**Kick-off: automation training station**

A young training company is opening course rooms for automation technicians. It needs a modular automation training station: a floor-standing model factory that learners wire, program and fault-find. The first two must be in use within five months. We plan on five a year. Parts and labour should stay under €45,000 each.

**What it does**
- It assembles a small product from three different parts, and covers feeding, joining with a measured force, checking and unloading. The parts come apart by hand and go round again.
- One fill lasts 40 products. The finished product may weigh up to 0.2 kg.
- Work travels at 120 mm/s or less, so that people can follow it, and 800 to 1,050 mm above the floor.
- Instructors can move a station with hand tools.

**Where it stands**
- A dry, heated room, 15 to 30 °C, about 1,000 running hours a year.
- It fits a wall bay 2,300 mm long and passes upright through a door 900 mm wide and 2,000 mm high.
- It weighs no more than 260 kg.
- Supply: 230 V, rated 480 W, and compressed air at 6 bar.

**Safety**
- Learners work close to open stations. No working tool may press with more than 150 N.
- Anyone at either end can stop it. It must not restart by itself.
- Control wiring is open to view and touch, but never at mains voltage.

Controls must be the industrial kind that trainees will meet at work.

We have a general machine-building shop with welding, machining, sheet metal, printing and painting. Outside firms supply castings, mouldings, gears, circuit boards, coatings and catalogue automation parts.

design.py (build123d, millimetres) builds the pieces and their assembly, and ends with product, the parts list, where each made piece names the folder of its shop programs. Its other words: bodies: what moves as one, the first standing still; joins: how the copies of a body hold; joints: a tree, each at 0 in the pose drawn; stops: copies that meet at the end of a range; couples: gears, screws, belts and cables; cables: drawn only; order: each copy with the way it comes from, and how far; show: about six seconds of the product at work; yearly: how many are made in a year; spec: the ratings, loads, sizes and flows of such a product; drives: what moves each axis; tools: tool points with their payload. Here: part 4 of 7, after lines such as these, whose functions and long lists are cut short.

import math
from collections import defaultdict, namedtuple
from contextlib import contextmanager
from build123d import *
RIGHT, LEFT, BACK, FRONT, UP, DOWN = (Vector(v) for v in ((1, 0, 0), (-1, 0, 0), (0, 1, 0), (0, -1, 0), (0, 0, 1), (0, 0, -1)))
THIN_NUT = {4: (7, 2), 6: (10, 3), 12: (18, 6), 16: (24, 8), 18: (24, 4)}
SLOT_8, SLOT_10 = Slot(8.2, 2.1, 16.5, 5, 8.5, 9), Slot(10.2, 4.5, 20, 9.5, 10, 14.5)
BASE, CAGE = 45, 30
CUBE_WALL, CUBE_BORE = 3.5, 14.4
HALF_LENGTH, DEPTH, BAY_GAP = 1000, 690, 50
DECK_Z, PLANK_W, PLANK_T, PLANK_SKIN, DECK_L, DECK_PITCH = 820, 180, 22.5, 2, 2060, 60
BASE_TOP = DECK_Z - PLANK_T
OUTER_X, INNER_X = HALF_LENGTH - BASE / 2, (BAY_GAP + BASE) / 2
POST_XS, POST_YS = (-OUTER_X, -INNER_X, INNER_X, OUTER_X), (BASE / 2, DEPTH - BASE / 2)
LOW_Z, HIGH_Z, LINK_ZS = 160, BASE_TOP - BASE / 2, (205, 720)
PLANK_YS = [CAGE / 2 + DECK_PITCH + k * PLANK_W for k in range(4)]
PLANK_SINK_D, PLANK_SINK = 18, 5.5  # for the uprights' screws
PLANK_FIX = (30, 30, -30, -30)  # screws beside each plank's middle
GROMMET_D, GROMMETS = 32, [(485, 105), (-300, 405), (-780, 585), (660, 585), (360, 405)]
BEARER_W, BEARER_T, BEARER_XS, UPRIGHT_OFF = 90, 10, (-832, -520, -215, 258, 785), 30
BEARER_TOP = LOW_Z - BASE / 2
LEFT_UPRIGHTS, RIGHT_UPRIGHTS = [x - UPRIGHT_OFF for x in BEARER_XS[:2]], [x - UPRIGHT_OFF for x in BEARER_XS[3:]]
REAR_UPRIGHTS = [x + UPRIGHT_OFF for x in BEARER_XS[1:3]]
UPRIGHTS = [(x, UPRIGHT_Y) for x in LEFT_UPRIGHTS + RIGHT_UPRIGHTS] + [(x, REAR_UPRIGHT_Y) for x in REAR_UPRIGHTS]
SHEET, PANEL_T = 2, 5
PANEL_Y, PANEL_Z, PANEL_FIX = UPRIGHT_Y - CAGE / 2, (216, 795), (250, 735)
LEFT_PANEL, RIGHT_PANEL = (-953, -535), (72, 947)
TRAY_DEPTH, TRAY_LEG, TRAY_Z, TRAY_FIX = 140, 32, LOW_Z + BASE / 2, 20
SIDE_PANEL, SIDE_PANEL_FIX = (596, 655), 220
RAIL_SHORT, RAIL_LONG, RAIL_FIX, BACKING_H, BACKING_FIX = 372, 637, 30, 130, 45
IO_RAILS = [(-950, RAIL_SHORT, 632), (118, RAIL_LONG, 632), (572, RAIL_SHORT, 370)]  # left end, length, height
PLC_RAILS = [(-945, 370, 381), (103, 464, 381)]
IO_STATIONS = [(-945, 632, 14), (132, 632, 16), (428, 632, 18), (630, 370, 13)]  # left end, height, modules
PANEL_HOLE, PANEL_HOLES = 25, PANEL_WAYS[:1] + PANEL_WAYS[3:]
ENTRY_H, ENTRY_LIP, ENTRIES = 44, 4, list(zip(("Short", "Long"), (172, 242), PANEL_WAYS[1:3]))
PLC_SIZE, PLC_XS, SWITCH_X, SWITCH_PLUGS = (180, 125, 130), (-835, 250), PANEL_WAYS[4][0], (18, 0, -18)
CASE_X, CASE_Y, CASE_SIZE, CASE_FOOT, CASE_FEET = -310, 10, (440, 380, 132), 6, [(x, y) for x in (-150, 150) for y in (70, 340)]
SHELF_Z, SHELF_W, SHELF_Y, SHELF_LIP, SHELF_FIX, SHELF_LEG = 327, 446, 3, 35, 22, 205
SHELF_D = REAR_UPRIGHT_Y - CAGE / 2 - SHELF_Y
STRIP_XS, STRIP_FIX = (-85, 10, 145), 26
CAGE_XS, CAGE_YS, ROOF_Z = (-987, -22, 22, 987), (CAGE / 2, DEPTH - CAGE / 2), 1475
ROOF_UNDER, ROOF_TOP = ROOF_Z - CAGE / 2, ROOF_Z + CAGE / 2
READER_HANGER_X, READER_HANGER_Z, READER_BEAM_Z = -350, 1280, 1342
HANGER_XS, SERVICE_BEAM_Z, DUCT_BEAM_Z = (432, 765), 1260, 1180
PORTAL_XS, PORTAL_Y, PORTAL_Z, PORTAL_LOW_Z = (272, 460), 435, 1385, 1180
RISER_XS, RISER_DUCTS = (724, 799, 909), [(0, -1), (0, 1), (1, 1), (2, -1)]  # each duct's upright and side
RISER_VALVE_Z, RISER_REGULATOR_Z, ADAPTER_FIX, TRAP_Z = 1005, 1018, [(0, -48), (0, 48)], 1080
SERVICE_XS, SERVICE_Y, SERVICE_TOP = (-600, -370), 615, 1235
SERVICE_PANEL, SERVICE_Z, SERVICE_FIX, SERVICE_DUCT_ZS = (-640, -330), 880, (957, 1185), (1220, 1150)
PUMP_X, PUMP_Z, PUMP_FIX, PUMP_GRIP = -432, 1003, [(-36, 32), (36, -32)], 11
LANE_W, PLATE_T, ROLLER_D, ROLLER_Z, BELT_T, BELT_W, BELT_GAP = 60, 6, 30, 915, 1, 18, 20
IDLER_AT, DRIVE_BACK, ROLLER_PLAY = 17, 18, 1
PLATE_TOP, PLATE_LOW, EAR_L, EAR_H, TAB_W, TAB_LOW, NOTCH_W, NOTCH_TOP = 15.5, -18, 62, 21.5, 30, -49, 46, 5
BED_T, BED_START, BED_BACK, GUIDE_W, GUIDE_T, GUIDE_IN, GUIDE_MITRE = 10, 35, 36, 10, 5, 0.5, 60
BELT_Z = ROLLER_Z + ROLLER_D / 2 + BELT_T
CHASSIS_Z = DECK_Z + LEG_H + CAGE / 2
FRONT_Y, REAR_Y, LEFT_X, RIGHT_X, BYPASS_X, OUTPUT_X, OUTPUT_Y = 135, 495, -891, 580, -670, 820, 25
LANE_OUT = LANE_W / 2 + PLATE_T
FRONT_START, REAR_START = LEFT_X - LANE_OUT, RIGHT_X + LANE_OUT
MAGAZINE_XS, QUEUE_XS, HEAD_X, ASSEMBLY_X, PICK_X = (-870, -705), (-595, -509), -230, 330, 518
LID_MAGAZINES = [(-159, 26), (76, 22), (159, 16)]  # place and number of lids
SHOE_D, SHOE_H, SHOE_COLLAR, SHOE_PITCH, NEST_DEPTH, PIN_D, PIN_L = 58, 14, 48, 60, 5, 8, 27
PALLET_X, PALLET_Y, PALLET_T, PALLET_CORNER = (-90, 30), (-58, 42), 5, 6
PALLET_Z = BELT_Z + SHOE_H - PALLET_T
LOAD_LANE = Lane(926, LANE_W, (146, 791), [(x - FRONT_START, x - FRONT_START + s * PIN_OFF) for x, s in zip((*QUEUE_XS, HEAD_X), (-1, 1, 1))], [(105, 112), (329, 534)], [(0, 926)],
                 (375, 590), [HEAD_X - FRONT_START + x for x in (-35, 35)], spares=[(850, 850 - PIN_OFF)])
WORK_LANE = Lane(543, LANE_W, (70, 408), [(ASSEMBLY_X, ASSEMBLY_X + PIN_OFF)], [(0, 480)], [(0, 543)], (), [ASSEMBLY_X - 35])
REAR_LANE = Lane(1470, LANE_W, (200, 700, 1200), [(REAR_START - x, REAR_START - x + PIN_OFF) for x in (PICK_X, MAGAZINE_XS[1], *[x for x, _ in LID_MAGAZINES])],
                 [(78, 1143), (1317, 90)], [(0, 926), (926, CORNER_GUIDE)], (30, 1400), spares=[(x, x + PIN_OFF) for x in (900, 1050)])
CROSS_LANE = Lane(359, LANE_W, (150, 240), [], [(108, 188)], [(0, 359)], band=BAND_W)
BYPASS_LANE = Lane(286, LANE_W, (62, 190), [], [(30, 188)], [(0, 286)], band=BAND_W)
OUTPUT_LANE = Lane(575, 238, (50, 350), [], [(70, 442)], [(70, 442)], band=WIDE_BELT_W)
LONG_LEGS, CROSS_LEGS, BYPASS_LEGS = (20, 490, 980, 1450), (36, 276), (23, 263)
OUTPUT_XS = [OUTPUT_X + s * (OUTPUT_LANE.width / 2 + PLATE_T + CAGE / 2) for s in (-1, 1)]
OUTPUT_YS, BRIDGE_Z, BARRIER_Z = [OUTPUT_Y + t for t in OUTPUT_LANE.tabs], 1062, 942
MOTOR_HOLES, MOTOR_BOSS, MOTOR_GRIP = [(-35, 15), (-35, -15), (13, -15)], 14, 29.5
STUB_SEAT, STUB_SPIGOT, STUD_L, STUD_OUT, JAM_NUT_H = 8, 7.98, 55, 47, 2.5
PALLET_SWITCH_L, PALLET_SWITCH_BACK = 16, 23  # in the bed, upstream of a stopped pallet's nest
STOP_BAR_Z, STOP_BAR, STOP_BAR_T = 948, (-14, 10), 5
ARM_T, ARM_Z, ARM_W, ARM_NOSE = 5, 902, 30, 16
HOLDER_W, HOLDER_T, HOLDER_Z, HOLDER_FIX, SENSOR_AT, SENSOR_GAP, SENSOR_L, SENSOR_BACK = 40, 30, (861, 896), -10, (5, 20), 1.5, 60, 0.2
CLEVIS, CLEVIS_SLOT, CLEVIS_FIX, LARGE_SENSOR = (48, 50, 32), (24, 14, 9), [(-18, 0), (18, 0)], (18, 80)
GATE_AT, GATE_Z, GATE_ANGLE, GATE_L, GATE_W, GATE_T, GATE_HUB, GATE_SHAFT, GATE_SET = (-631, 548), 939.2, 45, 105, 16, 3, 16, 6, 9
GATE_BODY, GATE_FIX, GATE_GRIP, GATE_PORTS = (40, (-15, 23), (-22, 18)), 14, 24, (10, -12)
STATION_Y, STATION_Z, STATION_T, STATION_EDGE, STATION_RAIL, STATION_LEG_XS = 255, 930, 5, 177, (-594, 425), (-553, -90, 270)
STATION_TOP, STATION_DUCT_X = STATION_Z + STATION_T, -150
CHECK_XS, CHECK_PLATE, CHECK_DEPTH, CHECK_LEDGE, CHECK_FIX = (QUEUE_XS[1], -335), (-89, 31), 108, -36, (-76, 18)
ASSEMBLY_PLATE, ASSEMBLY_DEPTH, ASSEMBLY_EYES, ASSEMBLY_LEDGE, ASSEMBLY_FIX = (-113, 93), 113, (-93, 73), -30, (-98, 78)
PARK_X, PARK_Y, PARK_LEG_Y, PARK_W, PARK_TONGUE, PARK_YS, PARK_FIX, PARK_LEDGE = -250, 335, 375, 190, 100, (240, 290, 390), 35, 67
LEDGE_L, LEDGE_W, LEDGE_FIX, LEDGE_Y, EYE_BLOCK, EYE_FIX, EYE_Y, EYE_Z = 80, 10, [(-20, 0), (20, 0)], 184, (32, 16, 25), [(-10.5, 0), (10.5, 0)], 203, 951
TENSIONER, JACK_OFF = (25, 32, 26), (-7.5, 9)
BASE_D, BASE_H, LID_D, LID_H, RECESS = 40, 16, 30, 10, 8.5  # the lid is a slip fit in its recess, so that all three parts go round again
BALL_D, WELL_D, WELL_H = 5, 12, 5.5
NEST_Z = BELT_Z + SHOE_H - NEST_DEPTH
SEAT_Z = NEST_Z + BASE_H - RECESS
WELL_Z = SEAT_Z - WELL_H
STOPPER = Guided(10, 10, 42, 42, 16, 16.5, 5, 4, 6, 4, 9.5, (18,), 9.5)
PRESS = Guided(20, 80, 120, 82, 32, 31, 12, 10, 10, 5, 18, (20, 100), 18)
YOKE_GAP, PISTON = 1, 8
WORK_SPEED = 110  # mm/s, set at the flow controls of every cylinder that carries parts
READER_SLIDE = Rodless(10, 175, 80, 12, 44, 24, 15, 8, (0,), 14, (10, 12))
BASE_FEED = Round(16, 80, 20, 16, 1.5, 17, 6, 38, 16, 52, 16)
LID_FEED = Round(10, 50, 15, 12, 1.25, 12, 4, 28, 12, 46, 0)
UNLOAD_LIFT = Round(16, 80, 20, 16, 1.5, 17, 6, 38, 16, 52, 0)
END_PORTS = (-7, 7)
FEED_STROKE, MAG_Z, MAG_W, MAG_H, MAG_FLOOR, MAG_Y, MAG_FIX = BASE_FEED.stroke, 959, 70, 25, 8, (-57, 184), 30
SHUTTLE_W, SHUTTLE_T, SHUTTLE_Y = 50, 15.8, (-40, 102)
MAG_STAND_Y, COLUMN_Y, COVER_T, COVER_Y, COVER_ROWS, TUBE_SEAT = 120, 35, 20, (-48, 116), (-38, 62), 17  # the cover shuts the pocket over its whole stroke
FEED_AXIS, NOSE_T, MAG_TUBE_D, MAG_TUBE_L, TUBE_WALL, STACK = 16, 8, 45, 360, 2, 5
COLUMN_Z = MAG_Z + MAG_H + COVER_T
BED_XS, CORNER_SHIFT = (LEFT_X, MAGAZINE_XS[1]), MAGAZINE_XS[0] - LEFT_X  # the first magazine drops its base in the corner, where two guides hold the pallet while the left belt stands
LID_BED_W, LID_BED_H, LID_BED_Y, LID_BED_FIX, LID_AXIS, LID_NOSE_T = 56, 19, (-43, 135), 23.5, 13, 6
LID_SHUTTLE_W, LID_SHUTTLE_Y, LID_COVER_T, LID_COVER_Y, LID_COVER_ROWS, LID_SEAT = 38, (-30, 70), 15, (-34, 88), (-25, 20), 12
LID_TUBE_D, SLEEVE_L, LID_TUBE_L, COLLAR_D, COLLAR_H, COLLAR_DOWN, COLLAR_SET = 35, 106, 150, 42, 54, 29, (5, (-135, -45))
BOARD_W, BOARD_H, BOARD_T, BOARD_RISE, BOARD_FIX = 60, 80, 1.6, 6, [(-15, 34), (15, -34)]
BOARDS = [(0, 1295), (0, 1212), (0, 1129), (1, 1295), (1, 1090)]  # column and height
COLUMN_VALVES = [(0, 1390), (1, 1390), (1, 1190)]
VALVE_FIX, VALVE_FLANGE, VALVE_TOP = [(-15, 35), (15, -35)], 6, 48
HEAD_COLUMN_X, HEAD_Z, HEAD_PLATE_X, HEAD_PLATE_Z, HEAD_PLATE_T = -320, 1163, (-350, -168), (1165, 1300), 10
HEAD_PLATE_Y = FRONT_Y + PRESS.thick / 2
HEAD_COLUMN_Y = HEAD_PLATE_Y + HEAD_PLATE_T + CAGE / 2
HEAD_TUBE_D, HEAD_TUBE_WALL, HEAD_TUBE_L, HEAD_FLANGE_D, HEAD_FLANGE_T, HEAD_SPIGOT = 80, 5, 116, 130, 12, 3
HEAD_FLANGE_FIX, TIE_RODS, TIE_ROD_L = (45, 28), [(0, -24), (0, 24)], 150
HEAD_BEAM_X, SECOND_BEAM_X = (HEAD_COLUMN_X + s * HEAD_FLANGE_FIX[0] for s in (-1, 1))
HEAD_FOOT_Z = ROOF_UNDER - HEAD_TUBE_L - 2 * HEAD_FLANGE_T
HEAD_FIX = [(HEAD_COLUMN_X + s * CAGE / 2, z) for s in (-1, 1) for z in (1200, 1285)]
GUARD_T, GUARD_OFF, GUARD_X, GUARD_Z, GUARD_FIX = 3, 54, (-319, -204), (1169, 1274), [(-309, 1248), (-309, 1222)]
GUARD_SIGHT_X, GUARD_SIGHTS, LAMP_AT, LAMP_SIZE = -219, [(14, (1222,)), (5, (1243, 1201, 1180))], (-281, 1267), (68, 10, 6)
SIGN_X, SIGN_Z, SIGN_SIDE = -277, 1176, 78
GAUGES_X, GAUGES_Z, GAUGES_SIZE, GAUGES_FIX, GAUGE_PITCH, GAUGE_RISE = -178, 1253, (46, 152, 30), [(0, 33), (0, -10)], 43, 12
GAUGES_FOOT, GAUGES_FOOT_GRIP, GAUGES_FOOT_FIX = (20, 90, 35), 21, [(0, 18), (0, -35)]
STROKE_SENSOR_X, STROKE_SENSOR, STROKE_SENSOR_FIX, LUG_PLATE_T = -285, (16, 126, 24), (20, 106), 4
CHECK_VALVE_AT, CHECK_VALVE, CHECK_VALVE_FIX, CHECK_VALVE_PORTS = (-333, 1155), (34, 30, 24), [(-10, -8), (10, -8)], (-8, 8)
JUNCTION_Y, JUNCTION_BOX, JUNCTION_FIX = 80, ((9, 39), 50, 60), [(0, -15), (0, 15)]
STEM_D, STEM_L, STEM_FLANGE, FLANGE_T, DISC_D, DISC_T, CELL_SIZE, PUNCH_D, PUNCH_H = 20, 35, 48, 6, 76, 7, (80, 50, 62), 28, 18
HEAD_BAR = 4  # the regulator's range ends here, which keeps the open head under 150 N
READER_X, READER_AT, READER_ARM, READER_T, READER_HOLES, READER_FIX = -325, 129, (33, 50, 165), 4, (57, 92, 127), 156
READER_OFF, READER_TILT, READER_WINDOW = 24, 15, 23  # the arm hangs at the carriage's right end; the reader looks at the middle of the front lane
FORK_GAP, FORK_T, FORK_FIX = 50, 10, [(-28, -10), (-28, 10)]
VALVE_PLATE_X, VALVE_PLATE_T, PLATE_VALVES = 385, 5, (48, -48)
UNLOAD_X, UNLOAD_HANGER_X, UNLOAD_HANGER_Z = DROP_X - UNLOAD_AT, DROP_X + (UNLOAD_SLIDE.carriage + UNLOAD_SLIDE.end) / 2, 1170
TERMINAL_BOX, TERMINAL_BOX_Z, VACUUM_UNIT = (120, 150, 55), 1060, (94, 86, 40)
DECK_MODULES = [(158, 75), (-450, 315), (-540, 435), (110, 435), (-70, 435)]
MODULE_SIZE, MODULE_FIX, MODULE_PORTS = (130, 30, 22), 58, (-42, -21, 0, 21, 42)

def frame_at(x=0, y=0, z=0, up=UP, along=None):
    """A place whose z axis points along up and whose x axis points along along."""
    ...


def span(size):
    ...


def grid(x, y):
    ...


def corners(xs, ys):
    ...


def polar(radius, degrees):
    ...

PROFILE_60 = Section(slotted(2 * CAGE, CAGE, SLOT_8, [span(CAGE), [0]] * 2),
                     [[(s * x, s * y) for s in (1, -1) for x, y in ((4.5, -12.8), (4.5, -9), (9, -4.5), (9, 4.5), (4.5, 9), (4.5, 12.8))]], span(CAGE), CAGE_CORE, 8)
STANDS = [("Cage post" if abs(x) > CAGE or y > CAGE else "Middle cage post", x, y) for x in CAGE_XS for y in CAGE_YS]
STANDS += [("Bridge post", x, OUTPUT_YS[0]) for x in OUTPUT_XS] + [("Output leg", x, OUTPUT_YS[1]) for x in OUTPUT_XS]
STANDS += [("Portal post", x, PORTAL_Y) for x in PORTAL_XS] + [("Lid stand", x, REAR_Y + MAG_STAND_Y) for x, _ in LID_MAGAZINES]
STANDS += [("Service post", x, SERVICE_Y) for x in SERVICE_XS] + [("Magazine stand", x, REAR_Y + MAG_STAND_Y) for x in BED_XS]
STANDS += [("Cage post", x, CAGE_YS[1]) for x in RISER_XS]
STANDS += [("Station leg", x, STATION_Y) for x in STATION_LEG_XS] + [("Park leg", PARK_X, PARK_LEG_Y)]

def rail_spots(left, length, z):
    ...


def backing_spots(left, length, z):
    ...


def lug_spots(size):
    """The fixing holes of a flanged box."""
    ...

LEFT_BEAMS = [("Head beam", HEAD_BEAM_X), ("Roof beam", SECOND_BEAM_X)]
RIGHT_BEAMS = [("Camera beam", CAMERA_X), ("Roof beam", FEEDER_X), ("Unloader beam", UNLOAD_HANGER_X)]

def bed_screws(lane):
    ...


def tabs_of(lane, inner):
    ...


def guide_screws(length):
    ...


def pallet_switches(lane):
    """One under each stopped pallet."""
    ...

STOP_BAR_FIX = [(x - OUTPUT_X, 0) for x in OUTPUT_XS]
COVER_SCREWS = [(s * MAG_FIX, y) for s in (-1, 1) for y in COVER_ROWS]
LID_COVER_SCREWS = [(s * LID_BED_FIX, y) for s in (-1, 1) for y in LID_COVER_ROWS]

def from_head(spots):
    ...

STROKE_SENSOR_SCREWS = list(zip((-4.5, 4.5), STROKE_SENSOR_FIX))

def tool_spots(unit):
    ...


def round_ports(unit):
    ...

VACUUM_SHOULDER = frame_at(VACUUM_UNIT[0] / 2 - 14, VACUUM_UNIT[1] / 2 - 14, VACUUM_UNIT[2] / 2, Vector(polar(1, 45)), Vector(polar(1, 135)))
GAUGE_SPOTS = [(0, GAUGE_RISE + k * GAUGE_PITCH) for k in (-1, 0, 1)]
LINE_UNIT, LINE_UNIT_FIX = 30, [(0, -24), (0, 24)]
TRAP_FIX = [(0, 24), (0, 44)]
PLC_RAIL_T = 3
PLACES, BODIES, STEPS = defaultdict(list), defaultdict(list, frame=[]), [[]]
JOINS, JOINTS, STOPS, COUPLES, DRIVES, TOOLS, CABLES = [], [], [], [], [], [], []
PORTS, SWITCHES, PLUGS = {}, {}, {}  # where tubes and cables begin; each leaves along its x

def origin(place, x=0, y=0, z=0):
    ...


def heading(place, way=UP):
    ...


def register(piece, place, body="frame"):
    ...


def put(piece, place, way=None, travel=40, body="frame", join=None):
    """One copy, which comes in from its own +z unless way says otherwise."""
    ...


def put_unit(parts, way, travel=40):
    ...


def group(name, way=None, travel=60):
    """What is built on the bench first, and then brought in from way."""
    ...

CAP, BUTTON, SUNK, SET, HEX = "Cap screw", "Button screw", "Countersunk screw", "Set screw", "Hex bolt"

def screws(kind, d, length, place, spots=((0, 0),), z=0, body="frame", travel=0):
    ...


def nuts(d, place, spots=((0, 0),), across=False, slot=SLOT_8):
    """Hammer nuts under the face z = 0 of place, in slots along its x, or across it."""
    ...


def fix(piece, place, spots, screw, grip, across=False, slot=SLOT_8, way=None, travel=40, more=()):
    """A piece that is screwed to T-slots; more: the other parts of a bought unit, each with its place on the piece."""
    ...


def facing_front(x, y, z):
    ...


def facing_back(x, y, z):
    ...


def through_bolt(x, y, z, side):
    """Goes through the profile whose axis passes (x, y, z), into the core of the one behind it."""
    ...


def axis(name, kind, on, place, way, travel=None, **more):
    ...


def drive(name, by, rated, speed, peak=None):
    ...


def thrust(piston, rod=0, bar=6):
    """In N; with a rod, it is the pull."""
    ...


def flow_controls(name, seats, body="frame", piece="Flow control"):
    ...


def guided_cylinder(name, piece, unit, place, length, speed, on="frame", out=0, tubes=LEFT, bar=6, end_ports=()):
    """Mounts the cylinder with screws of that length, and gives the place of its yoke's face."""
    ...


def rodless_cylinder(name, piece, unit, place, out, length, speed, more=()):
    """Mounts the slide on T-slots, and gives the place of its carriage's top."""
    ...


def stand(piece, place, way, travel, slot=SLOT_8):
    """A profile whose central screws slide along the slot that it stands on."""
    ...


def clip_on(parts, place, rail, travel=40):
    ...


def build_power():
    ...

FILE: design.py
def build_bays():
    for x in BEARER_XS:
        under = frame_at(x, 0, BEARER_TOP, DOWN, LEFT)
        nuts(6, under, [(0, y) for y in POST_YS], slot=SLOT_10)
        put("Bearer", Pos(x, 0, BEARER_TOP - BEARER_T), DOWN)
        screws(BUTTON, 6, 20, under, [(0, y) for y in POST_YS], BEARER_T)
    fix("Side panel", frame_at(OUTER_X - BASE / 2, DEPTH / 2, (LOW_Z + HIGH_Z) / 2, LEFT), grid(SIDE_PANEL_FIX, (HIGH_Z - LOW_Z) / 2), (BUTTON, 6, 12), SHEET, slot=SLOT_10)
    for x, y in UPRIGHTS:
        put("Bay upright", Pos(x, y, BEARER_TOP))
        screws(CAP, 8, 30, frame_at(x, y, BEARER_TOP - BEARER_T, DOWN))
    for side, xs, uprights in (("Left", LEFT_PANEL, LEFT_UPRIGHTS), ("Right", RIGHT_PANEL, RIGHT_UPRIGHTS)):
        fix(f"{side} panel", facing_front(xs[0], PANEL_Y, PANEL_Z[0]), [(x - xs[0], z - PANEL_Z[0]) for x in uprights for z in PANEL_FIX], (BUTTON, 5, 12), PANEL_T, True)
        wall, spots = facing_front(0, PANEL_Y, TRAY_Z + TRAY_FIX), [(x, 0) for x in uprights]
        nuts(5, wall, spots, True)
        put(f"{side} tray", frame_at(xs[1], PANEL_Y, TRAY_Z, UP, LEFT), FRONT, 200)
        screws(BUTTON, 5, 10, wall, spots, SHEET)
    wall, rails = facing_front(0, PANEL_Y - PANEL_T, 0), []
    for x, z in PANEL_HOLES:
        put("Panel grommet", facing_front(x, PANEL_Y, z))
    for size, _, (x, z) in ENTRIES:
        put(f"{size} cable entry", facing_front(x, PANEL_Y, z), join=("Right panel-1", "press"))
    for x, length, z in IO_RAILS:
        size = "Short" if length == RAIL_SHORT else "Long"
        put(f"{size} backing", wall * Pos(x, z))
        screws(BUTTON, 4, 8, wall, backing_spots(x, length, z), SHEET)
        rails.append(put(f"{size} device rail", wall * Pos(x, z, SHEET)))
        screws(BUTTON, 4, 8, wall, rail_spots(x, length, z), SHEET + 1)
    for (x, z, modules), rail in zip(IO_STATIONS, (0, 1, 1, 2)):
        clip_on([(f"IO station {modules}", 0), (f"IO modules {modules}", 0)], wall * Pos(x, z, SHEET), rails[rail])
    for (x, length, z), size, plc in zip(PLC_RAILS, ("Short", "Long"), PLC_XS):
        rail = put(f"{size} PLC rail", wall * Pos(x, z))
        screws(BUTTON, 4, 8, wall, backing_spots(x, length, z), PLC_RAIL_T)
        clip_on([("PLC", 0), ("PLC flap", PLC_SIZE[2])], wall * Pos(plc, z, PLC_RAIL_T), rail)
    clip_on([("Network switch", 0)], wall * Pos(SWITCH_X, z, PLC_RAIL_T), rail)

    shelf, rear = frame_at(CASE_X, SHELF_Y, SHELF_Z, DOWN, LEFT), facing_front(0, SHELF_Y + SHELF_D, SHELF_Z - SHELF_FIX)
    nuts(5, rear, [(x, 0) for x in REAR_UPRIGHTS], True)
    put("Rack shelf", shelf, UP, 60)
    screws(BUTTON, 5, 10, rear, [(x, 0) for x in REAR_UPRIGHTS], SHEET)
    screws(BUTTON, 8, 20, Pos(CASE_X, POST_YS[0], SHELF_Z), [(-SHELF_LEG, 0), (SHELF_LEG, 0)])
    build_power()
    front = facing_front(CASE_X, CASE_Y, SHELF_Z + CASE_FOOT + CASE_SIZE[2] / 2)
    put_unit([("Rack case", Pos(CASE_X, CASE_Y, SHELF_Z)), ("Rack keypad", front * Pos(3, 18)), ("Rack main switch", front * Pos(-175, 20)),
              ("Rack button", front * Pos(150, 22)), ("Rack button", front * Pos(180, 22))], UP)
    screws(BUTTON, 5, 10, shelf, [(x, y + CASE_Y - SHELF_Y) for x, y in CASE_FEET], SHEET)
    for x in STRIP_XS:
        seat = facing_front(CASE_X + x, SHELF_Y, SHELF_Z - SHELF_FIX)
        put("Terminal strip", seat)
        screws(BUTTON, 4, 10, seat, [(-STRIP_FIX, 0), (STRIP_FIX, 0)], 4)
        for side in (-STRIP_FIX, STRIP_FIX):
            put("Nut M4", seat * frame_at(side, 0, -SHEET, DOWN), travel=70)


def build_deck():
    for piece, middle, off in zip(("Front plank", "Second plank", "Third plank", "Rear plank"), PLANK_YS, PLANK_FIX):
        spots = [(x, middle + off) for x in POST_XS]
        nuts(6, Pos(0, 0, BASE_TOP), spots, True, SLOT_10)
        with group("plank", UP):
            board = put(piece, frame_at(-DECK_L / 2, middle, DECK_Z - PLANK_T / 2, RIGHT), UP)
            for post, x, y in sorted((s for s in STANDS if abs(s[2] - middle) < PLANK_W / 2), key=lambda s: abs(s[1])):
                stand(post, frame_at(x, y, DECK_Z, UP, LEFT if x == PORTAL_XS[1] else RIGHT), RIGHT if x > 0 else LEFT, DECK_L / 2 - abs(x) + 40)
            for s in (-1, 1):
                put("Plank cap", frame_at(s * DECK_L / 2, middle, DECK_Z - PLANK_T / 2, RIGHT * s, BACK * s), travel=12, join=(board, "press"))
        screws(BUTTON, 6, 12, Pos(0, 0, BASE_TOP), spots, PLANK_SKIN)
        for x, y in GROMMETS:
            if abs(y - middle) < PLANK_W / 2:
                put("Grommet", Pos(x, y, DECK_Z), join=(board, "press"))
    screws(SUNK, 8, 35, Pos(0, 0, DECK_Z - PLANK_SINK), UPRIGHTS)

def build_stopper(name, place, at, pin):
    wall = place * facing_front(at, -LANE_W / 2, CHASSIS_Z)
    nuts(4, wall, [(-STOPPER.fix, 0), (STOPPER.fix, 0)])
    seat = place * Pos(at, -(LANE_W + STOPPER.thick) / 2, ARM_Z - YOKE_GAP - STOPPER.yoke)
    if name in STATION_STOPPERS:
        yoke = guided_cylinder(name, "Station stopper", STOPPER, seat, 22, 100, tubes=Vector(polar(1, 45)), end_ports=END_PORTS)
    else:
        yoke = guided_cylinder(name, "Stopper cylinder", STOPPER, seat, 22, 100, tubes=heading(place, RIGHT))
    with group("stopper arm", UP):
        arm = put("Stopper arm", place * (Pos(at, 0, ARM_Z) if pin > at else frame_at(at, 0, ARM_Z + ARM_T, DOWN, LEFT)), UP, body=name)
        put("Stop pin", place * Pos(pin, 0, ARM_Z), body=name, join=(arm, "press"))
    screws(BUTTON, 4, 10, yoke, [(-STOPPER.tool, 0), (STOPPER.tool, 0)], ARM_T, name)


def fit_bearing(seat, roller_name, body, axle="Stub axle"):
    """seat lies on a side plate's inner face, with z into the lane. The axle is pressed in first, with the inner ring on an anvil."""
    with group("bearing", -heading(seat), 20):
        rings = put_unit([("Bearing outer ring", seat * Pos(0, 0, ROLLER_PLAY), body), ("Bearing inner ring", seat * Pos(0, 0, ROLLER_PLAY), "frame")], -heading(seat), 20)
        name = put(axle, seat, -heading(seat), 20, join=(rings[1], "press"))
    JOINS.append([rings[0], roller_name, "press"])
    return name


def build_lane(name, kind, lane, place):
    """place: x along the lane from its start, y to the inside of the loop."""
    half, drive_x, inward = lane.width / 2, lane.length - DRIVE_BACK, heading(place, BACK)
    wide = lane.width != LANE_W
    axes, stubs = place * Pos(0, 0, ROLLER_Z), {-1: [], 1: []}

    def face(side, y, x=0):
        """Looks toward side, from y."""
        return axes * frame_at(x, y, 0, BACK * side)

    def fit_motor():
        pair = put_unit([("Gear motor", face(-1, half + PLATE_T, drive_x), "frame"), ("Gear motor shaft", face(-1, half + PLATE_T, drive_x), name)], inward)
        screws(CAP, 4, 35, face(1, half + PLATE_T, drive_x), [(x, -y) for x, y in MOTOR_HOLES], MOTOR_GRIP)
        return pair

    def fit_driver(piece):
        with group("drive roller", -inward):
            roller_name = put(piece, face(-1, half - ROLLER_PLAY, drive_x), body=name)
            stubs[-1].append(fit_bearing(face(1, -half, drive_x), roller_name, name))
        return roller_name

    tabs = {s: [(x, s * (ROLLER_Z - CHASSIS_Z)) for x in tabs_of(lane, s > 0)] for s in (-1, 1)}
    mounts = {s: face(s, -s * (half + PLATE_T)) if wide else face(s, s * half) for s in (-1, 1)}
    for s in (-1, 1):
        nuts(5, mounts[s], tabs[s], wide)
    with group("lane", UP, 250 if wide else 70):
        inner = put(f"{kind} inner plate", face(-1, half + PLATE_T))
        if wide:  # a bearing in the plate takes the belt's pull off the motor, which centres itself in the roller
            rings = put_unit([("Thin bearing outer ring", face(1, half, drive_x), "frame"), ("Thin bearing inner ring", face(1, half, drive_x), name)], -inward, 20)
            driver, motor = fit_driver("Wide drive roller"), fit_motor()
            JOINS.extend([[rings[0], inner, "press"], [rings[1], driver, "press"]])
        else:
            motor, driver = fit_motor(), fit_driver("Band drive roller" if lane.band else "Drive roller")
        screws(SET, 4, 10, axes * Pos(drive_x, half - ROLLER_PLAY - 4.5, 13), body=name)
        with group("idler roller", -inward):
            idler = put("Wide idler roller" if wide else "Band idler roller" if lane.band else "Idler roller", face(-1, half - ROLLER_PLAY, IDLER_AT), body=name + " idler")
            for s in (-1, 1):
                axle = fit_bearing(face(-s, s * half, IDLER_AT), idler, name + " idler", "Tension axle" if wide else "Stub axle")
                if wide:
                    put("Stud", face(s, s * (half + STUD_OUT), IDLER_AT), travel=20, join=(axle, "glue"))
                else:
                    stubs[s].append(axle)
        put(f"{kind} bed", axes * Pos(0, 0, (ROLLER_D - BED_T) / 2), -inward)
        for stopper, x in zip(STOPPERS.get(name, ()), pallet_switches(lane)):
            seat = axes * frame_at(x, 0, ROLLER_D / 2, DOWN)
            put("Pallet switch", seat * Pos(0, 0, SENSOR_BACK), travel=20)
            put("Thin nut M8", seat * Pos(0, 0, BED_T), travel=20)
            PLUGS[stopper] = ("frame", seat * frame_at(0, 0, SENSOR_BACK + PALLET_SWITCH_L, RIGHT, UP))
        if wide:  # the endless belt goes on from the open side
            belts = [put(f"{kind} belt", axes, -inward, lane.width + STUD_OUT)]
        outer = put(f"{kind} outer plate", face(-1, -half))
        for s, side in ((-1, outer), (1, inner)):
            JOINS.extend([stub, side, "glue"] for stub in stubs[s])
            screws(BUTTON, 4, 16, face(s, s * half), [(x, -s * (ROLLER_D - BED_T) / 2) for x in bed_screws(lane)], PLATE_T)
            if wide:
                seat = axes * frame_at(IDLER_AT, s * (half + PLATE_T + TENSIONER[0] / 2), 0, LEFT, BACK * s)
                put("Tension block", seat, inward * s)
                screws(SET, 5, 20, seat, [JACK_OFF], 20 + IDLER_AT + CAGE / 2 - lane.tabs[0], travel=35)
                for nut, y in (("Nut M5", PLATE_T + TENSIONER[0]), *[("Thin nut M5", STUD_OUT - 1 - k * JAM_NUT_H) for k in (2, 1)]):
                    put(nut, face(s, s * (half + y), IDLER_AT), travel=20)
    for s in (-1, 1):
        screws(BUTTON, 5, 12, mounts[s], tabs[s], PLATE_T, travel=60 if s > 0 else 24)
    if not wide:
        belts = [register(f"{kind} belt", axes * Pos(0, y, 0)) for y in ((0,) if lane.band else span(BELT_GAP + BELT_W))]
        STEPS[-1].append({"put": belts, "in_place": "wound"})  # an elastic belt is led round its rollers and welded endless there
    axis(name, "hinge", "frame", axes * Pos(drive_x, 0, 0), inward)
    axis(name + " idler", "hinge", "frame", axes * Pos(IDLER_AT, 0, 0), inward)
    COUPLES.extend({"follows": name + " idler", "drive": name, "between": [idler, driver], "belt": belt} for belt in belts)
    drive(name, motor, 1, 360, 2)
    PLUGS[name] = ("frame", axes * frame_at(drive_x - 85, half + PLATE_T + 16.5, -15.75, LEFT, DOWN))


LANES = {"load lane": ("Load", LOAD_LANE, frame_at(FRONT_START, FRONT_Y)),
         "work lane": ("Work", WORK_LANE, frame_at(0, FRONT_Y)),
         "right lane": ("Cross", CROSS_LANE, frame_at(RIGHT_X, FRONT_Y - LANE_OUT, 0, UP, BACK)),
         "return lane": ("Return", REAR_LANE, frame_at(REAR_START, REAR_Y, 0, UP, LEFT)),
         "left lane": ("Cross", CROSS_LANE, frame_at(LEFT_X, REAR_Y + LANE_OUT, 0, UP, FRONT)),
         "bypass lane": ("Bypass", BYPASS_LANE, frame_at(BYPASS_X, REAR_Y - LANE_OUT - 1, 0, UP, FRONT)),
         "output belt": ("Output", OUTPUT_LANE, frame_at(OUTPUT_X, OUTPUT_Y, 0, UP, BACK))}
STATION_STOPPERS, LID_STOPPERS = ("head stopper", "assembly stopper"), [f"lid stopper {k + 1}" for k in range(len(LID_MAGAZINES))]
STOPPERS = {"load lane": ("queue stopper", "release stopper", "head stopper"), "work lane": ("assembly stopper",),
            "return lane": ("unload stopper", "base stopper", *LID_STOPPERS)}
# A switch in the bed sees the pallet at each stopper, and those beside the lanes count passing ones; a stopper lets go only when the next one is free.
# The left lane and the bypass stop their belts to hold a pallet at their switch until the load lane has a gap.
LANE_SENSORS = [("load lane", 251), ("load lane", 633), ("work lane", 118), ("work lane", 244), ("right lane", 200), ("return lane", 1160), ("left lane", 200),
                ("bypass lane", 230), ("return lane", 1445)]
STATION_SENSORS = (1, 3)


def fit_lane_sensor(number, wall):
    if number in STATION_SENSORS:
        fix("Station holder", wall * Rot(0, 0, 180), CLEVIS_FIX, (CAP, 4, 35), CLEVIS[2] - 4, travel=20)
        piece, x, (d, length) = "Station switch", 0, LARGE_SENSOR
    else:
        fix("Sensor holder", wall, [(HOLDER_FIX, 0)], (BUTTON, 5, 30), HOLDER_T - 6, travel=20)
        piece, x, d, length = "Proximity switch", SENSOR_AT[0], 8, SENSOR_L
    face = wall * frame_at(x, PALLET_Z - SENSOR_GAP - CHASSIS_Z, SENSOR_AT[1], FRONT)
    put(piece, face, UP, length)
    put(f"Thin nut M{d}", wall * frame_at(x, HOLDER_Z[1] - CHASSIS_Z, SENSOR_AT[1], BACK), travel=50)
    PLUGS[number] = ("frame", face * frame_at(0, 0, length + 8, RIGHT, UP))


def build_gate():
    """Swung over the return lane, it sends pallets that carry a lidded part through the bypass, past the base magazines."""
    place = frame_at(*GATE_AT, CHASSIS_Z, UP, LEFT)
    wall, spots, blade = place * frame_at(0, GATE_BODY[1][1], 0, FRONT), [(-GATE_FIX, 0), (GATE_FIX, 0)], frame_at(*GATE_AT, GATE_Z, DOWN, FRONT)
    nuts(4, wall, spots)
    pair = put_unit([("Gate drive", place, "frame"), ("Gate drive shaft", place, "gate")], BACK, 20)
    screws(CAP, 4, 30, wall, spots, GATE_GRIP)
    flow_controls("gate", [place * frame_at(0, GATE_BODY[1][0], z, FRONT, RIGHT) for z in GATE_PORTS])
    put("Gate", blade, UP, 20, "gate")
    screws(SET, 4, 6, blade * frame_at(0, 0, GATE_SET, FRONT), z=GATE_SHAFT / 2 + 5.5, body="gate")
    axis("gate", "hinge", "frame", place, UP, [0, GATE_ANGLE])
    drive("gate", pair, 0.5, 180)


def build_conveyors():
    for name, piece, legs in (("load lane", "Long", LONG_LEGS), ("return lane", "Long", LONG_LEGS), ("right lane", "Cross", CROSS_LEGS),
                              ("left lane", "Cross", CROSS_LEGS), ("bypass lane", "Bypass", BYPASS_LEGS)):
        place, spots = LANES[name][2], [(x, 0) for x in legs]
        nuts(6, place * Pos(0, 0, DECK_Z), spots, piece != "Long")
        for x in legs:
            put("Pillar", place * Pos(x, 0, DECK_Z))
        put(f"{piece} chassis", place * frame_at(0, 0, CHASSIS_Z, RIGHT), UP)
        screws(HEX, 6, 80, place, spots, CHASSIS_Z + CAGE / 2)  # a spanner reaches these under the side plates, so a chassis is aligned with its lane on
    for name, stoppers in STOPPERS.items():
        for stopper, (at, pin) in zip(stoppers, LANES[name][1].stoppers):
            build_stopper(stopper, LANES[name][2], at, pin)
    for name, lane in LANES.items():
        build_lane(name, *lane)
    for x, y in DECK_MODULES:
        fit_field_module(Pos(x, y, DECK_Z), 8)
    for number, (name, x) in enumerate(LANE_SENSORS):
        fit_lane_sensor(number, LANES[name][2] * facing_front(x, -LANE_W / 2, CHASSIS_Z))
    for _, lane, place in LANES.values():
        y, z = (lane.width + PLATE_T) / 2, ROLLER_Z + PLATE_TOP
        seats = [(length, Pos(x, y, z)) for x, length in lane.inner_guides] + [(length, frame_at(x + length, -y, z, UP, LEFT)) for x, length in lane.outer_guides]
        for length, seat in seats:
            put(f"Guide bar {length}", place * seat)
            screws(BUTTON, 3, 10, place * seat, [(x, 0) for x in guide_screws(length)], GUIDE_T)
    build_gate()
    rail = put("Bridge rail", frame_at(OUTPUT_XS[0] - CAGE / 2, OUTPUT_YS[0], BRIDGE_Z, RIGHT), UP)
    for x, side in zip(OUTPUT_XS, (LEFT, RIGHT)):
        through_bolt(x, OUTPUT_YS[0], BRIDGE_Z, UP)
        put("End cap", frame_at(x, OUTPUT_YS[0], BRIDGE_Z, side) * Pos(0, 0, CAGE / 2), travel=12, join=(rail, "press"))
    fix("Stop bar", facing_front(OUTPUT_X, OUTPUT_YS[0] - CAGE / 2, STOP_BAR_Z), STOP_BAR_FIX, (BUTTON, 5, 12), STOP_BAR_T, True, way=UP, travel=150)
    for name, x, side in zip(("receiver", "sender"), OUTPUT_XS, (LEFT, RIGHT)):
        barrier = frame_at(x, OUTPUT_YS[0], BARRIER_Z, side) * Pos(0, 0, -CAGE / 2)
        put("Light barrier", barrier, -side)
        PLUGS[name] = ("frame", barrier * frame_at(0, 0, 38, RIGHT, UP))


def fit_field_module(place, travel=40):
    sockets = [("Module socket", Pos(x, 0, MODULE_SIZE[2])) for x in MODULE_PORTS]
    fix("Field module", place, [(-MODULE_FIX, 0), (MODULE_FIX, 0)], (BUTTON, 5, 12), 4, travel=travel, more=sockets)


def fit_ledge(place):
    put("Ledge", place)
    screws(BUTTON, 4, 16, place, LEDGE_FIX, LEDGE_W)


def build_stations():
    """At each station a ledge squares the pallet's plate, and an eye sees whether a base stands in its nest."""
    z = STATION_Z - CAGE / 2
    with group("station rail", UP):
        rail = put("Station rail", frame_at(STATION_RAIL[0], STATION_Y, z, RIGHT), UP)
        for x, side in zip(STATION_RAIL, (LEFT, RIGHT)):
            put("End cap", frame_at(x, STATION_Y, z, side), travel=12, join=(rail, "press"))
        put("Small duct", facing_front(STATION_DUCT_X, STATION_Y - CAGE / 2, z), join=(rail, "glue"))
    for x in STATION_LEG_XS:
        through_bolt(x, STATION_Y, z, UP)
    checks = [("Check plate", x, CHECK_FIX, CHECK_LEDGE, [0]) for x in CHECK_XS]
    for piece, x, fixes, ledge, eyes in checks + [("Assembly plate", ASSEMBLY_X, ASSEMBLY_FIX, ASSEMBLY_LEDGE, ASSEMBLY_EYES)]:
        fix(piece, Pos(x, STATION_EDGE, STATION_Z), [(u, STATION_Y - STATION_EDGE) for u in fixes], (BUTTON, 5, 12), STATION_T)
        fit_ledge(Pos(x + ledge, LEDGE_Y, STATION_TOP))
        for u in eyes:
            seat, face = Pos(x + u, EYE_Y, STATION_TOP), facing_back(x + u, EYE_Y - EYE_BLOCK[1] / 2, EYE_Z)
            put("Eye block", seat)
            screws(CAP, 4, 30, seat, EYE_FIX, EYE_BLOCK[2])
            eye = put("Station eye", face)
            put("Thin nut M8", face * Pos(0, 0, EYE_BLOCK[1]), travel=30)
            PLUGS[eye] = ("frame", face * frame_at(0, 0, 38, RIGHT, UP))
    fix("Park plate", Pos(PARK_X, STATION_Y, STATION_Z), [(-PARK_FIX, 0), (PARK_FIX, 0)], (BUTTON, 5, 12), STATION_T)
    screws(BUTTON, 8, 20, Pos(PARK_X, PARK_LEG_Y, STATION_TOP))
    for s in (-1, 1):
        fit_ledge(frame_at(PARK_X + s * PARK_LEDGE, PARK_Y, STATION_TOP, UP, FRONT * s))


# The belts take each pallet round the whole loop by friction
# Each has its nest's place, the number of workpiece parts in it, and its travel
PALLETS = [("queued pallet", QUEUE_XS[1], FRONT_Y, 1, [-270, 60]), ("head pallet", -322, FRONT_Y, 1, [-60, 530]), ("assembly pallet", ASSEMBLY_X, FRONT_Y, 1, [-300, 170]),
           ("unload pallet", PICK_X, REAR_Y, 0, [-230, 0]), ("lid pallet", LID_MAGAZINES[2][0], REAR_Y, 2, [-900, 230]), ("corner pallet", LEFT_X, REAR_Y, 0, [0, 400])]
WORKPIECE = [("Workpiece base", NEST_Z), ("Ball", WELL_Z + BALL_D / 2), ("Workpiece lid", SEAT_Z)]


def lay_pallet(name, place):
    with group("pallet", UP, 30):
        shoes = [put("Pallet shoe", place * Pos(x, 0, 0), body=name) for x in (0, -SHOE_PITCH)]
        deck = put("Pallet plate", place * Pos(0, 0, SHOE_H - PALLET_T), body=name)
        JOINS.extend([deck, shoe, "glue"] for shoe in shoes)
        put("Code disc", place * Pos(-SHOE_PITCH, 0, SHOE_H - NEST_DEPTH), body=name, join=(shoes[1], "glue"))
    return shoes[0]


def lay_workpiece(body, x, y, parts, under=None):
    for number, (piece, z) in enumerate(WORKPIECE[:parts]):
        name = put(piece, Pos(x, y, z), body=body, join=under and (under, "rests"))
        under = under if number else name


def build_pallets():
    for name, x, y, parts, travel in PALLETS:
        place = frame_at(x, y, BELT_Z, UP, RIGHT if y == FRONT_Y else LEFT)
        lay_workpiece(name, x, y, parts, lay_pallet(name, place))
        axis(name, "slide", "frame", place, RIGHT, travel, lifts_off=True, holds_by="load")
    lay_workpiece("finished part", PICK_X, REAR_Y, len(WORKPIECE))
    axis("finished part", "slide", "unload pallet", Pos(PICK_X, REAR_Y, NEST_Z), UP, [0, UNLOAD_LIFT.stroke], comes_out=True)  # the gripper takes it on to the output belt
    parked = Pos(PARK_X + SHOE_PITCH / 2, PARK_Y, STATION_TOP)
    lay_pallet("spare pallet", parked)
    axis("spare pallet", "slide", "frame", parked, UP, [0, 40], loose=True)


def pile(piece, place, height, count, under, travel, body="frame"):
    for k in range(count):
        under = put(piece, place * Pos(0, 0, k * height), travel=travel, body=body, join=(under, "rests"))


def fit_fork(name, place, length):
    """A fork light barrier, which looks through a magazine's tube."""
    put("Fork barrier", place, heading(place, LEFT), 35)
    screws(CAP, 4, length, place, FORK_FIX, FORK_T)
    PLUGS[name] = ("frame", place * frame_at(FORK_FIX[0][0], FORK_GAP / 2 + FORK_T, FORK_T / 2, UP, BACK))


def fit_feed(name, pieces, unit, bed, nose, thick, front, side, tubes=(LEFT, LEFT)):
    """A shuttle and the cylinder that draws it from under the stack to the hole over the lane; front: the shuttle's end, side: the nose plate's screws."""
    holder, cylinder, shuttle = pieces
    with group("feed", UP):
        put(holder, nose)
        pair = put_unit([(cylinder, nose, "frame"), (cylinder + " rod", nose * Pos(0, 0, unit.stroke), name)], FRONT, 130)
        put(f"Thin nut M{unit.nose}", nose * Pos(0, 0, thick), travel=120)
        put(f"Thin nut M{unit.rod}", bed * facing_back(0, unit.stroke + front - THIN_NUT[unit.rod][1], origin(nose).Z - MAG_Z), body=name)
        put(shuttle, bed * Pos(0, unit.stroke, MAG_FLOOR), BACK, body=name)
        flow_controls(name, [nose * frame_at(0, unit.cap / 2, z, BACK, way) for z, way in zip(round_ports(unit), tubes)])
    screws(CAP, 4, 16, nose * frame_at(up=DOWN), [(-side, 0), (side, 0)])
    axis(name, "slide", "frame", nose, FRONT, [0, unit.stroke])
    drive(name, pair, thrust(unit.bore, unit.rod), WORK_SPEED, thrust(unit.bore))
    SWITCHES[name] = barrel_switches(unit, nose, LEFT)


def barrel_switches(unit, nose, side, body="frame"):
    return [(body, nose * frame_at(*side * (unit.bore / 2 + 0.65) + UP * z, UP, side)) for z in (-unit.ends / 2, -unit.ends / 2 - unit.stroke)]


def fill(feed, stack, piece, lowest, height, count, lift):
    put(piece, lowest, travel=lift + 30, body=feed)  # it drops into the pallet at the end of the stroke
    second = put(piece, lowest * Pos(0, 0, height), travel=lift + 30, body=stack)
    pile(piece, lowest * Pos(0, 0, 2 * height), height, count, second, lift + 30, stack)
    axis(stack, "slide", "frame", lowest, UP, [0, lift], comes_out=True)  # they sink one by one


def build_magazine(number, x):
    name, bed = f"base feed {number + 1}", Pos(BED_XS[number], REAR_Y, MAG_Z)
    put("Magazine bed", bed)
    screws(SUNK, 8, 25, bed, [(core, MAG_STAND_Y) for core in PROFILE_60.cores], MAG_FLOOR)
    fit_feed(name, ("Nose plate", "Feed cylinder", "Shuttle"), BASE_FEED, bed, bed * facing_back(0, MAG_Y[0] - NOSE_T, FEED_AXIS), NOSE_T, SHUTTLE_Y[0], MAG_FIX)
    with group("column", UP):
        cover = put("Magazine cover" if number else "Corner magazine cover", bed * Pos(0, 0, MAG_H))
        column = put("Magazine column", Pos(x, REAR_Y + COLUMN_Y, COLUMN_Z))
        screws(SUNK, 8, 35, frame_at(x, REAR_Y + COLUMN_Y, MAG_Z + MAG_H, DOWN), [(core, 0) for core in PROFILE_60.cores])
        put("Magazine tube", bed * Pos(0, FEED_STROKE, MAG_H + COVER_T - TUBE_SEAT), join=(cover, "glue"))
    screws(CAP, 4, 30, bed, COVER_SCREWS, MAG_H + COVER_T)
    fit_fork(name, bed * frame_at(0, FEED_STROKE, MAG_H + COVER_T, UP, FRONT), 16)  # it clears when two bases are left
    fill(name, f"base stack {number + 1}", "Workpiece base", bed * Pos(0, FEED_STROKE, MAG_FLOOR), BASE_H, STACK, MAG_TUBE_L + 10)
    put("Column duct", frame_at(x + CAGE, REAR_Y + COLUMN_Y, COLUMN_Z + 10, RIGHT, UP), travel=10, join=(column, "snap"))
    wall = facing_front(x, REAR_Y + COLUMN_Y - CAGE / 2, 0)
    for z in (z for k, z in COLUMN_VALVES if k == number):
        fix("Valve terminal", wall * Pos(0, z), VALVE_FIX, (CAP, 4, 12), VALVE_FLANGE, True)
    for z in (z for k, z in BOARDS if k == number):
        nuts(4, wall * Pos(0, z), BOARD_FIX, True)
        put("Board frame", wall * Pos(0, z))
        put("Interface board", wall * Pos(0, z, BOARD_RISE))
        screws(BUTTON, 4, 16, wall * Pos(0, z), BOARD_FIX, BOARD_RISE + BOARD_T)


def build_lid_magazine(number, x, lids):
    """Its shuttle takes the lowest lid from under the tube and drops it into the base that a stopper holds below."""
    name, bed, top = f"lid feed {number}", Pos(x, REAR_Y, MAG_Z), LID_BED_H + LID_COVER_T
    foot = bed * Pos(0, LID_FEED.stroke, top - LID_SEAT)
    put("Lid bed", bed)
    screws(SUNK, 8, 25, bed, [(0, MAG_STAND_Y)], MAG_FLOOR)
    fit_feed(name, ("Lid nose plate", "Lid cylinder", "Lid shuttle"), LID_FEED, bed, bed * facing_back(0, LID_BED_Y[0] - LID_NOSE_T, LID_AXIS),
             LID_NOSE_T, LID_SHUTTLE_Y[0], LID_BED_FIX, (LEFT, RIGHT))
    cover = put("Lid cover", bed * Pos(0, 0, LID_BED_H))
    screws(CAP, 4, 22, bed, LID_COVER_SCREWS, top)
    fit_fork(name, bed * frame_at(0, LID_FEED.stroke, top, UP, FRONT), 16)  # it clears when three lids are left
    put("Lid sleeve", foot, join=(cover, "glue"))
    neck = foot * Pos(0, 0, SLEEVE_L - COLLAR_DOWN)
    with group("lid tube", UP):
        collar = put("Lid collar", neck)
        put("Lid tube", foot * Pos(0, 0, SLEEVE_L), join=(collar, "glue"))
    for angle in COLLAR_SET[1]:
        screws(SET, 4, 4, neck * Rot(0, 0, angle) * frame_at(LID_TUBE_D / 2 + 4, 0, COLLAR_SET[0], RIGHT))
    fill(name, f"lid stack {number}", "Workpiece lid", bed * Pos(0, LID_FEED.stroke, MAG_FLOOR), LID_H, lids - 2, SLEEVE_L + LID_TUBE_L + 10)


def cube(place, ways):
    """A corner cube, with a screw into the profile on each of the given sides of it."""
    put("Corner cube", place, -heading(place, ways[0]), 20)
    cube_screws(place, ways)


def cube_screws(place, ways):
    for way in ways:
        screws(BUTTON, 8, 20, place * frame_at(up=-way), z=CUBE_WALL - CAGE / 2, travel=50)


def build_rear_fittings():
    y = SERVICE_Y - CAGE / 2
    wall, spots, ejector = facing_front(0, y, 0), [(x, z) for x in SERVICE_XS for z in SERVICE_FIX], facing_front(PUMP_X, y - PANEL_T, PUMP_Z)
    nuts(5, wall, spots, True)
    with group("service panel", UP, 120):
        board = put("Service panel", wall * Pos(SERVICE_PANEL[0], SERVICE_Z))
        put_unit([*[(f"Vacuum {part}", ejector) for part in ("unit", "filter", "switch")], ("Vacuum silencer", ejector * VACUUM_SHOULDER * frame_at(-4, 0, 10.5, RIGHT))], FRONT)
        screws(CAP, 4, 16, ejector, PUMP_FIX, PUMP_GRIP)
    screws(BUTTON, 5, 12, wall, spots, PANEL_T)
    for z in SERVICE_DUCT_ZS:
        put("Small duct", wall * Pos(SERVICE_PANEL[0] + 10, z, PANEL_T), join=(board, "glue"))


def build_portal():
    left, right = PORTAL_XS
    for z in (PORTAL_LOW_Z, PORTAL_Z):
        put("Portal rail", frame_at(left + CAGE / 2, PORTAL_Y, z, RIGHT), FRONT)
        for x, side, along, inward in ((left, LEFT, RIGHT, RIGHT), (right, RIGHT, BACK, BACK)):
            if z == PORTAL_Z:
                cube(frame_at(x, PORTAL_Y, z, UP, along), (DOWN, inward))
            else:
                through_bolt(x, PORTAL_Y, z, side)
    fix("Terminal box", facing_front(PORTAL_XS[0], PORTAL_Y - CAGE / 2, TERMINAL_BOX_Z), lug_spots(TERMINAL_BOX), (BUTTON, 5, 12), 4, True)


def mount_valves(wall, places):
    fix("Valve plate", wall, [(-15, 0), (15, 0)], (BUTTON, 5, 12), VALVE_PLATE_T, travel=150)
    for z in places:
        put("Valve terminal", wall * Pos(0, z, VALVE_PLATE_T))
        screws(BUTTON, 4, 10, wall * Pos(0, z, VALVE_PLATE_T), VALVE_FIX, VALVE_FLANGE)


def build_risers():
    """The air gear of the lid magazines: a water trap, a regulator, and a valve terminal each for the shuttles and for their stoppers."""
    face, posts = CAGE_YS[1] - CAGE / 2, [origin(place).X for place in PLACES["Cage post"]]
    for number, side in RISER_DUCTS:
        x = RISER_XS[number]
        put("Riser duct", frame_at(x + side * CAGE / 2, CAGE_YS[1], DECK_Z + 60, RIGHT * side, UP), travel=5, join=(f"Cage post-{posts.index(x) + 1}", "snap"))
    for x in RISER_XS[::2]:
        wall = facing_front(x, face, RISER_VALVE_Z)
        fix("Valve adapter", wall, ADAPTER_FIX, (BUTTON, 5, 12), VALVE_PLATE_T, True)
        put("Valve terminal", wall * Pos(0, 0, VALVE_PLATE_T))
        screws(BUTTON, 4, 10, wall * Pos(0, 0, VALVE_PLATE_T), VALVE_FIX, VALVE_FLANGE)
    seat = facing_front(RISER_XS[1], face, RISER_REGULATOR_Z)
    fix("Line regulator", seat, LINE_UNIT_FIX, (BUTTON, 5, 12), 4, True)
    put("Gauge", seat * Pos(0, 0, 4 + LINE_UNIT))
    fix("Water trap", frame_at(CAGE_XS[3] - CAGE / 2, CAGE_YS[1], TRAP_Z, LEFT, FRONT), TRAP_FIX, (BUTTON, 5, 12), 4, True, way=FRONT,
        more=[("Water trap bowl", frame_at(0, -LINE_UNIT / 2, 4 + LINE_UNIT / 2, FRONT))])


def hang(piece, x, y, z):
    put(piece, Pos(x, y, z), DOWN)
    through_bolt(x, y, ROOF_Z, UP)


def hang_head():
    top, foot, spots = frame_at(HEAD_COLUMN_X, HEAD_COLUMN_Y, ROOF_UNDER, DOWN), Pos(HEAD_COLUMN_X, HEAD_COLUMN_Y, HEAD_FOOT_Z), grid(*HEAD_FLANGE_FIX)
    nuts(6, top, spots, True)
    with group("head column", DOWN):
        put("Head column", Pos(HEAD_COLUMN_X, HEAD_COLUMN_Y, HEAD_PLATE_Z[0]))
        put("Head foot", foot)
        screws(CAP, 8, 30, foot, [(core, 0) for core in PROFILE_60.cores], HEAD_FLANGE_T + HEAD_SPIGOT)
        for x, y in TIE_RODS:
            put("Tie rod", foot * Pos(x, y, TIE_ROD_L + 1))
        put("Head tube", foot * Pos(0, 0, HEAD_FLANGE_T), travel=TIE_ROD_L)
        put("Head flange", top, UP)
        for x, y in TIE_RODS:
            put("Nut M8", foot * Pos(x, y, ROOF_UNDER - HEAD_FOOT_Z))
    screws(BUTTON, 6, 20, top, spots, HEAD_FLANGE_T)


def build_cages():
    front, rear = CAGE_YS
    stand("Reader beam", frame_at(CAGE_XS[1] - CAGE / 2, front, READER_BEAM_Z, LEFT), UP, 150)
    stand("Service beam", frame_at(CAGE_XS[2] + CAGE / 2, front, SERVICE_BEAM_Z, RIGHT), UP, 230)
    for side, (left, right), beams in (("left", CAGE_XS[:2], LEFT_BEAMS), ("right", CAGE_XS[2:], RIGHT_BEAMS)):
        cubes = [frame_at(x, y, ROOF_Z, UP, along) for (x, y), along in zip(corners((left, right), CAGE_YS), (RIGHT, BACK, LEFT, FRONT))]
        with group("roof", UP, 340):
            put(f"Front {side} rail", frame_at(left + CAGE / 2, front, ROOF_Z, RIGHT), UP)
            for piece, x in beams:
                put(piece, facing_back(x, CAGE, ROOF_Z), UP)
                through_bolt(x, front, ROOF_Z, FRONT)
            put(f"Rear {side} rail", frame_at(left + CAGE / 2, rear, ROOF_Z, RIGHT), BACK)
            for _, x in beams:
                through_bolt(x, rear, ROOF_Z, BACK)
            for place, way in zip(cubes, (RIGHT, BACK) * 2):
                cube(place, [way])
            for piece, x in (("End beam" if side == "left" else "Roof beam", left), ("Roof beam", right)):
                put(piece, facing_back(x, CAGE, ROOF_Z), UP)
            for place, way in zip(cubes, (BACK, RIGHT) * 2):
                cube_screws(place, [way])
            if side == "left":
                put("Tie beam", frame_at(left + CAGE / 2, REAR_Y + COLUMN_Y, ROOF_Z, RIGHT), UP)
                through_bolt(left, REAR_Y + COLUMN_Y, ROOF_Z, LEFT)
                through_bolt(HEAD_BEAM_X, REAR_Y + COLUMN_Y, ROOF_Z, RIGHT)
                hang("Reader hanger", READER_HANGER_X, front, READER_HANGER_Z)
                hang_head()
            else:
                hang("Unloader hanger", UNLOAD_HANGER_X, PORTAL_Y, UNLOAD_HANGER_Z)
                elbows = [frame_at(x, front, DUCT_BEAM_Z, DOWN, along) for x, along in zip(HANGER_XS, (RIGHT, FRONT))]
                for piece, x, place in zip(("Inner hanger", "Outer hanger"), HANGER_XS, elbows):
                    hang(piece, x, front, DUCT_BEAM_Z + CAGE / 2)
                    cube(place, [DOWN])
                put("Duct beam", frame_at(HANGER_XS[0] + CAGE / 2, front, DUCT_BEAM_Z, RIGHT), DOWN)
                for place, way in zip(elbows, (RIGHT, BACK)):
                    cube_screws(place, [way])
        for place in cubes:
            cube_screws(place, [DOWN])
    through_bolt(READER_HANGER_X, front, READER_BEAM_Z, LEFT)
    through_bolt(HANGER_XS[0], front, SERVICE_BEAM_Z, RIGHT)
    for x, y in [(x, rear) for x in RISER_XS] + [(x + core, REAR_Y + COLUMN_Y) for x in MAGAZINE_XS for core in PROFILE_60.cores]:
        through_bolt(x, y, ROOF_Z, UP)

def build_head():
    """It seats the base in its nest on the first lap and the lid in the base on the second; the force over the stroke tells a missing or upturned part."""
    back = facing_front(HEAD_X, HEAD_PLATE_Y + HEAD_PLATE_T, HEAD_Z)
    wall = facing_front(0, HEAD_PLATE_Y, 0)
    fix("Head plate", back, from_head(HEAD_FIX), (CAP, 5, 16), HEAD_PLATE_T, True)
    yoke = guided_cylinder("head", "Press cylinder", PRESS, frame_at(HEAD_X, FRONT_Y, HEAD_Z, DOWN, LEFT), 40, 100, tubes=RIGHT, bar=HEAD_BAR)
    gauge, rod = wall * Pos(STROKE_SENSOR_X, HEAD_Z), yoke * Pos(HEAD_X - STROKE_SENSOR_X, 0, 0)
    put_unit([("Stroke sensor", gauge, "frame"), ("Stroke sensor rod", gauge, "head")], FRONT)
    screws(CAP, 3, 30, gauge, STROKE_SENSOR_SCREWS, STROKE_SENSOR[2])
    put("Thin nut M4", rod * Pos(0, 0, -THIN_NUT[4][1]), body="head")
    put("Sensor lug", yoke, body="head")
    put("Thin nut M4", rod * Pos(0, 0, LUG_PLATE_T), body="head")
    yoke *= Pos(0, 0, LUG_PLATE_T)
    put("Tool stem", yoke, body="head")
    screws(CAP, 5, 20, yoke, tool_spots(PRESS), FLANGE_T, "head")
    put("Tool disc", yoke * Pos(0, 0, STEM_L), body="head")
    top = origin(yoke).Z - STEM_L - DISC_T
    put("Force sensor", Pos(HEAD_X, FRONT_Y, top), DOWN, 30, "head")
    punch = put("Punch", Pos(HEAD_X, FRONT_Y, top - CELL_SIZE[2]), DOWN, 20, "head")
    TOOLS.append({"on": punch, "at": [HEAD_X, FRONT_Y, top - CELL_SIZE[2] - PUNCH_H], "payload_kg": 0.5})
    PLUGS["force"] = ("head", frame_at(HEAD_X, FRONT_Y - CELL_SIZE[1] / 2 - 6, top - 18, UP, FRONT))
    valve, (_, height, depth) = wall * Pos(*CHECK_VALVE_AT), CHECK_VALVE
    put("Check valve", valve)
    screws(CAP, 4, 30, valve, CHECK_VALVE_FIX, depth)
    flow_controls("check valve", [valve * frame_at(x, height / 2, depth / 2 + 0.7 * x, BACK, Vector(x > 0, 0, 1)) for x in CHECK_VALVE_PORTS], piece="Push-in elbow")
    foot, gauges = wall * Pos(GAUGES_X, GAUGES_Z), wall * Pos(GAUGES_X, GAUGES_Z, GAUGES_FOOT[2])
    put("Regulator foot", foot)
    screws(CAP, 4, 30, foot, GAUGES_FOOT_FIX, GAUGES_FOOT_GRIP)
    with group("regulator", FRONT, 30):
        put("Regulator block", gauges)
        put("Regulator knob", gauges * frame_at(0, -GAUGES_SIZE[1] / 2, GAUGES_SIZE[2] / 2, FRONT))
        for x, y in GAUGE_SPOTS:
            put("Gauge", gauges * Pos(x, y, GAUGES_SIZE[2]))
    screws(CAP, 4, 30, gauges, GAUGES_FIX, GAUGES_SIZE[2] - 8)
    for x, z in GUARD_FIX:
        put("Guard spacer", wall * Pos(x, z))
    guard = put("Head guard", wall * Pos(GUARD_X[0], GUARD_Z[0], GUARD_OFF))
    screws(CAP, 6, 65, wall, GUARD_FIX, GUARD_OFF + GUARD_T)
    put("Warning plate", wall * Pos(SIGN_X, SIGN_Z, GUARD_OFF + GUARD_T), join=(guard, "glue"))
    put("Warning lamp", wall * Pos(*LAMP_AT, GUARD_OFF + GUARD_T), join=(guard, "glue"))
    fix("Junction box", frame_at(HEAD_BEAM_X, JUNCTION_Y, ROOF_UNDER, DOWN), JUNCTION_FIX, (BUTTON, 5, 12), 4, True)
    put("Force amplifier", Pos(READER_HANGER_X, CAGE_YS[0], READER_HANGER_Z), DOWN)

    top = rodless_cylinder("reader slide", "Reader slide", READER_SLIDE, Pos(READER_X, CAGE_YS[0], READER_BEAM_Z + CAGE / 2), READER_AT, 25, 200) * Pos(READER_OFF, 0, 0)
    arm = top * frame_at(0, READER_ARM[1] - 20, READER_T, FRONT, LEFT)
    with group("reader", UP, 20):
        put("Reader arm", arm, body="reader slide")
        put("Code reader", arm * frame_at(0, READER_FIX, 0, DOWN, LEFT) * Rot(0, 0, 180), body="reader slide")
        screws(BUTTON, 4, 10, arm, [(-9, READER_FIX), (9, READER_FIX)], READER_T, "reader slide")
    screws(BUTTON, 5, 10, top, grid(*READER_SLIDE.holes), READER_T, "reader slide")
    PLUGS["reader"] = ("reader slide", arm * frame_at(0, READER_FIX - 8, -15, UP, FRONT))
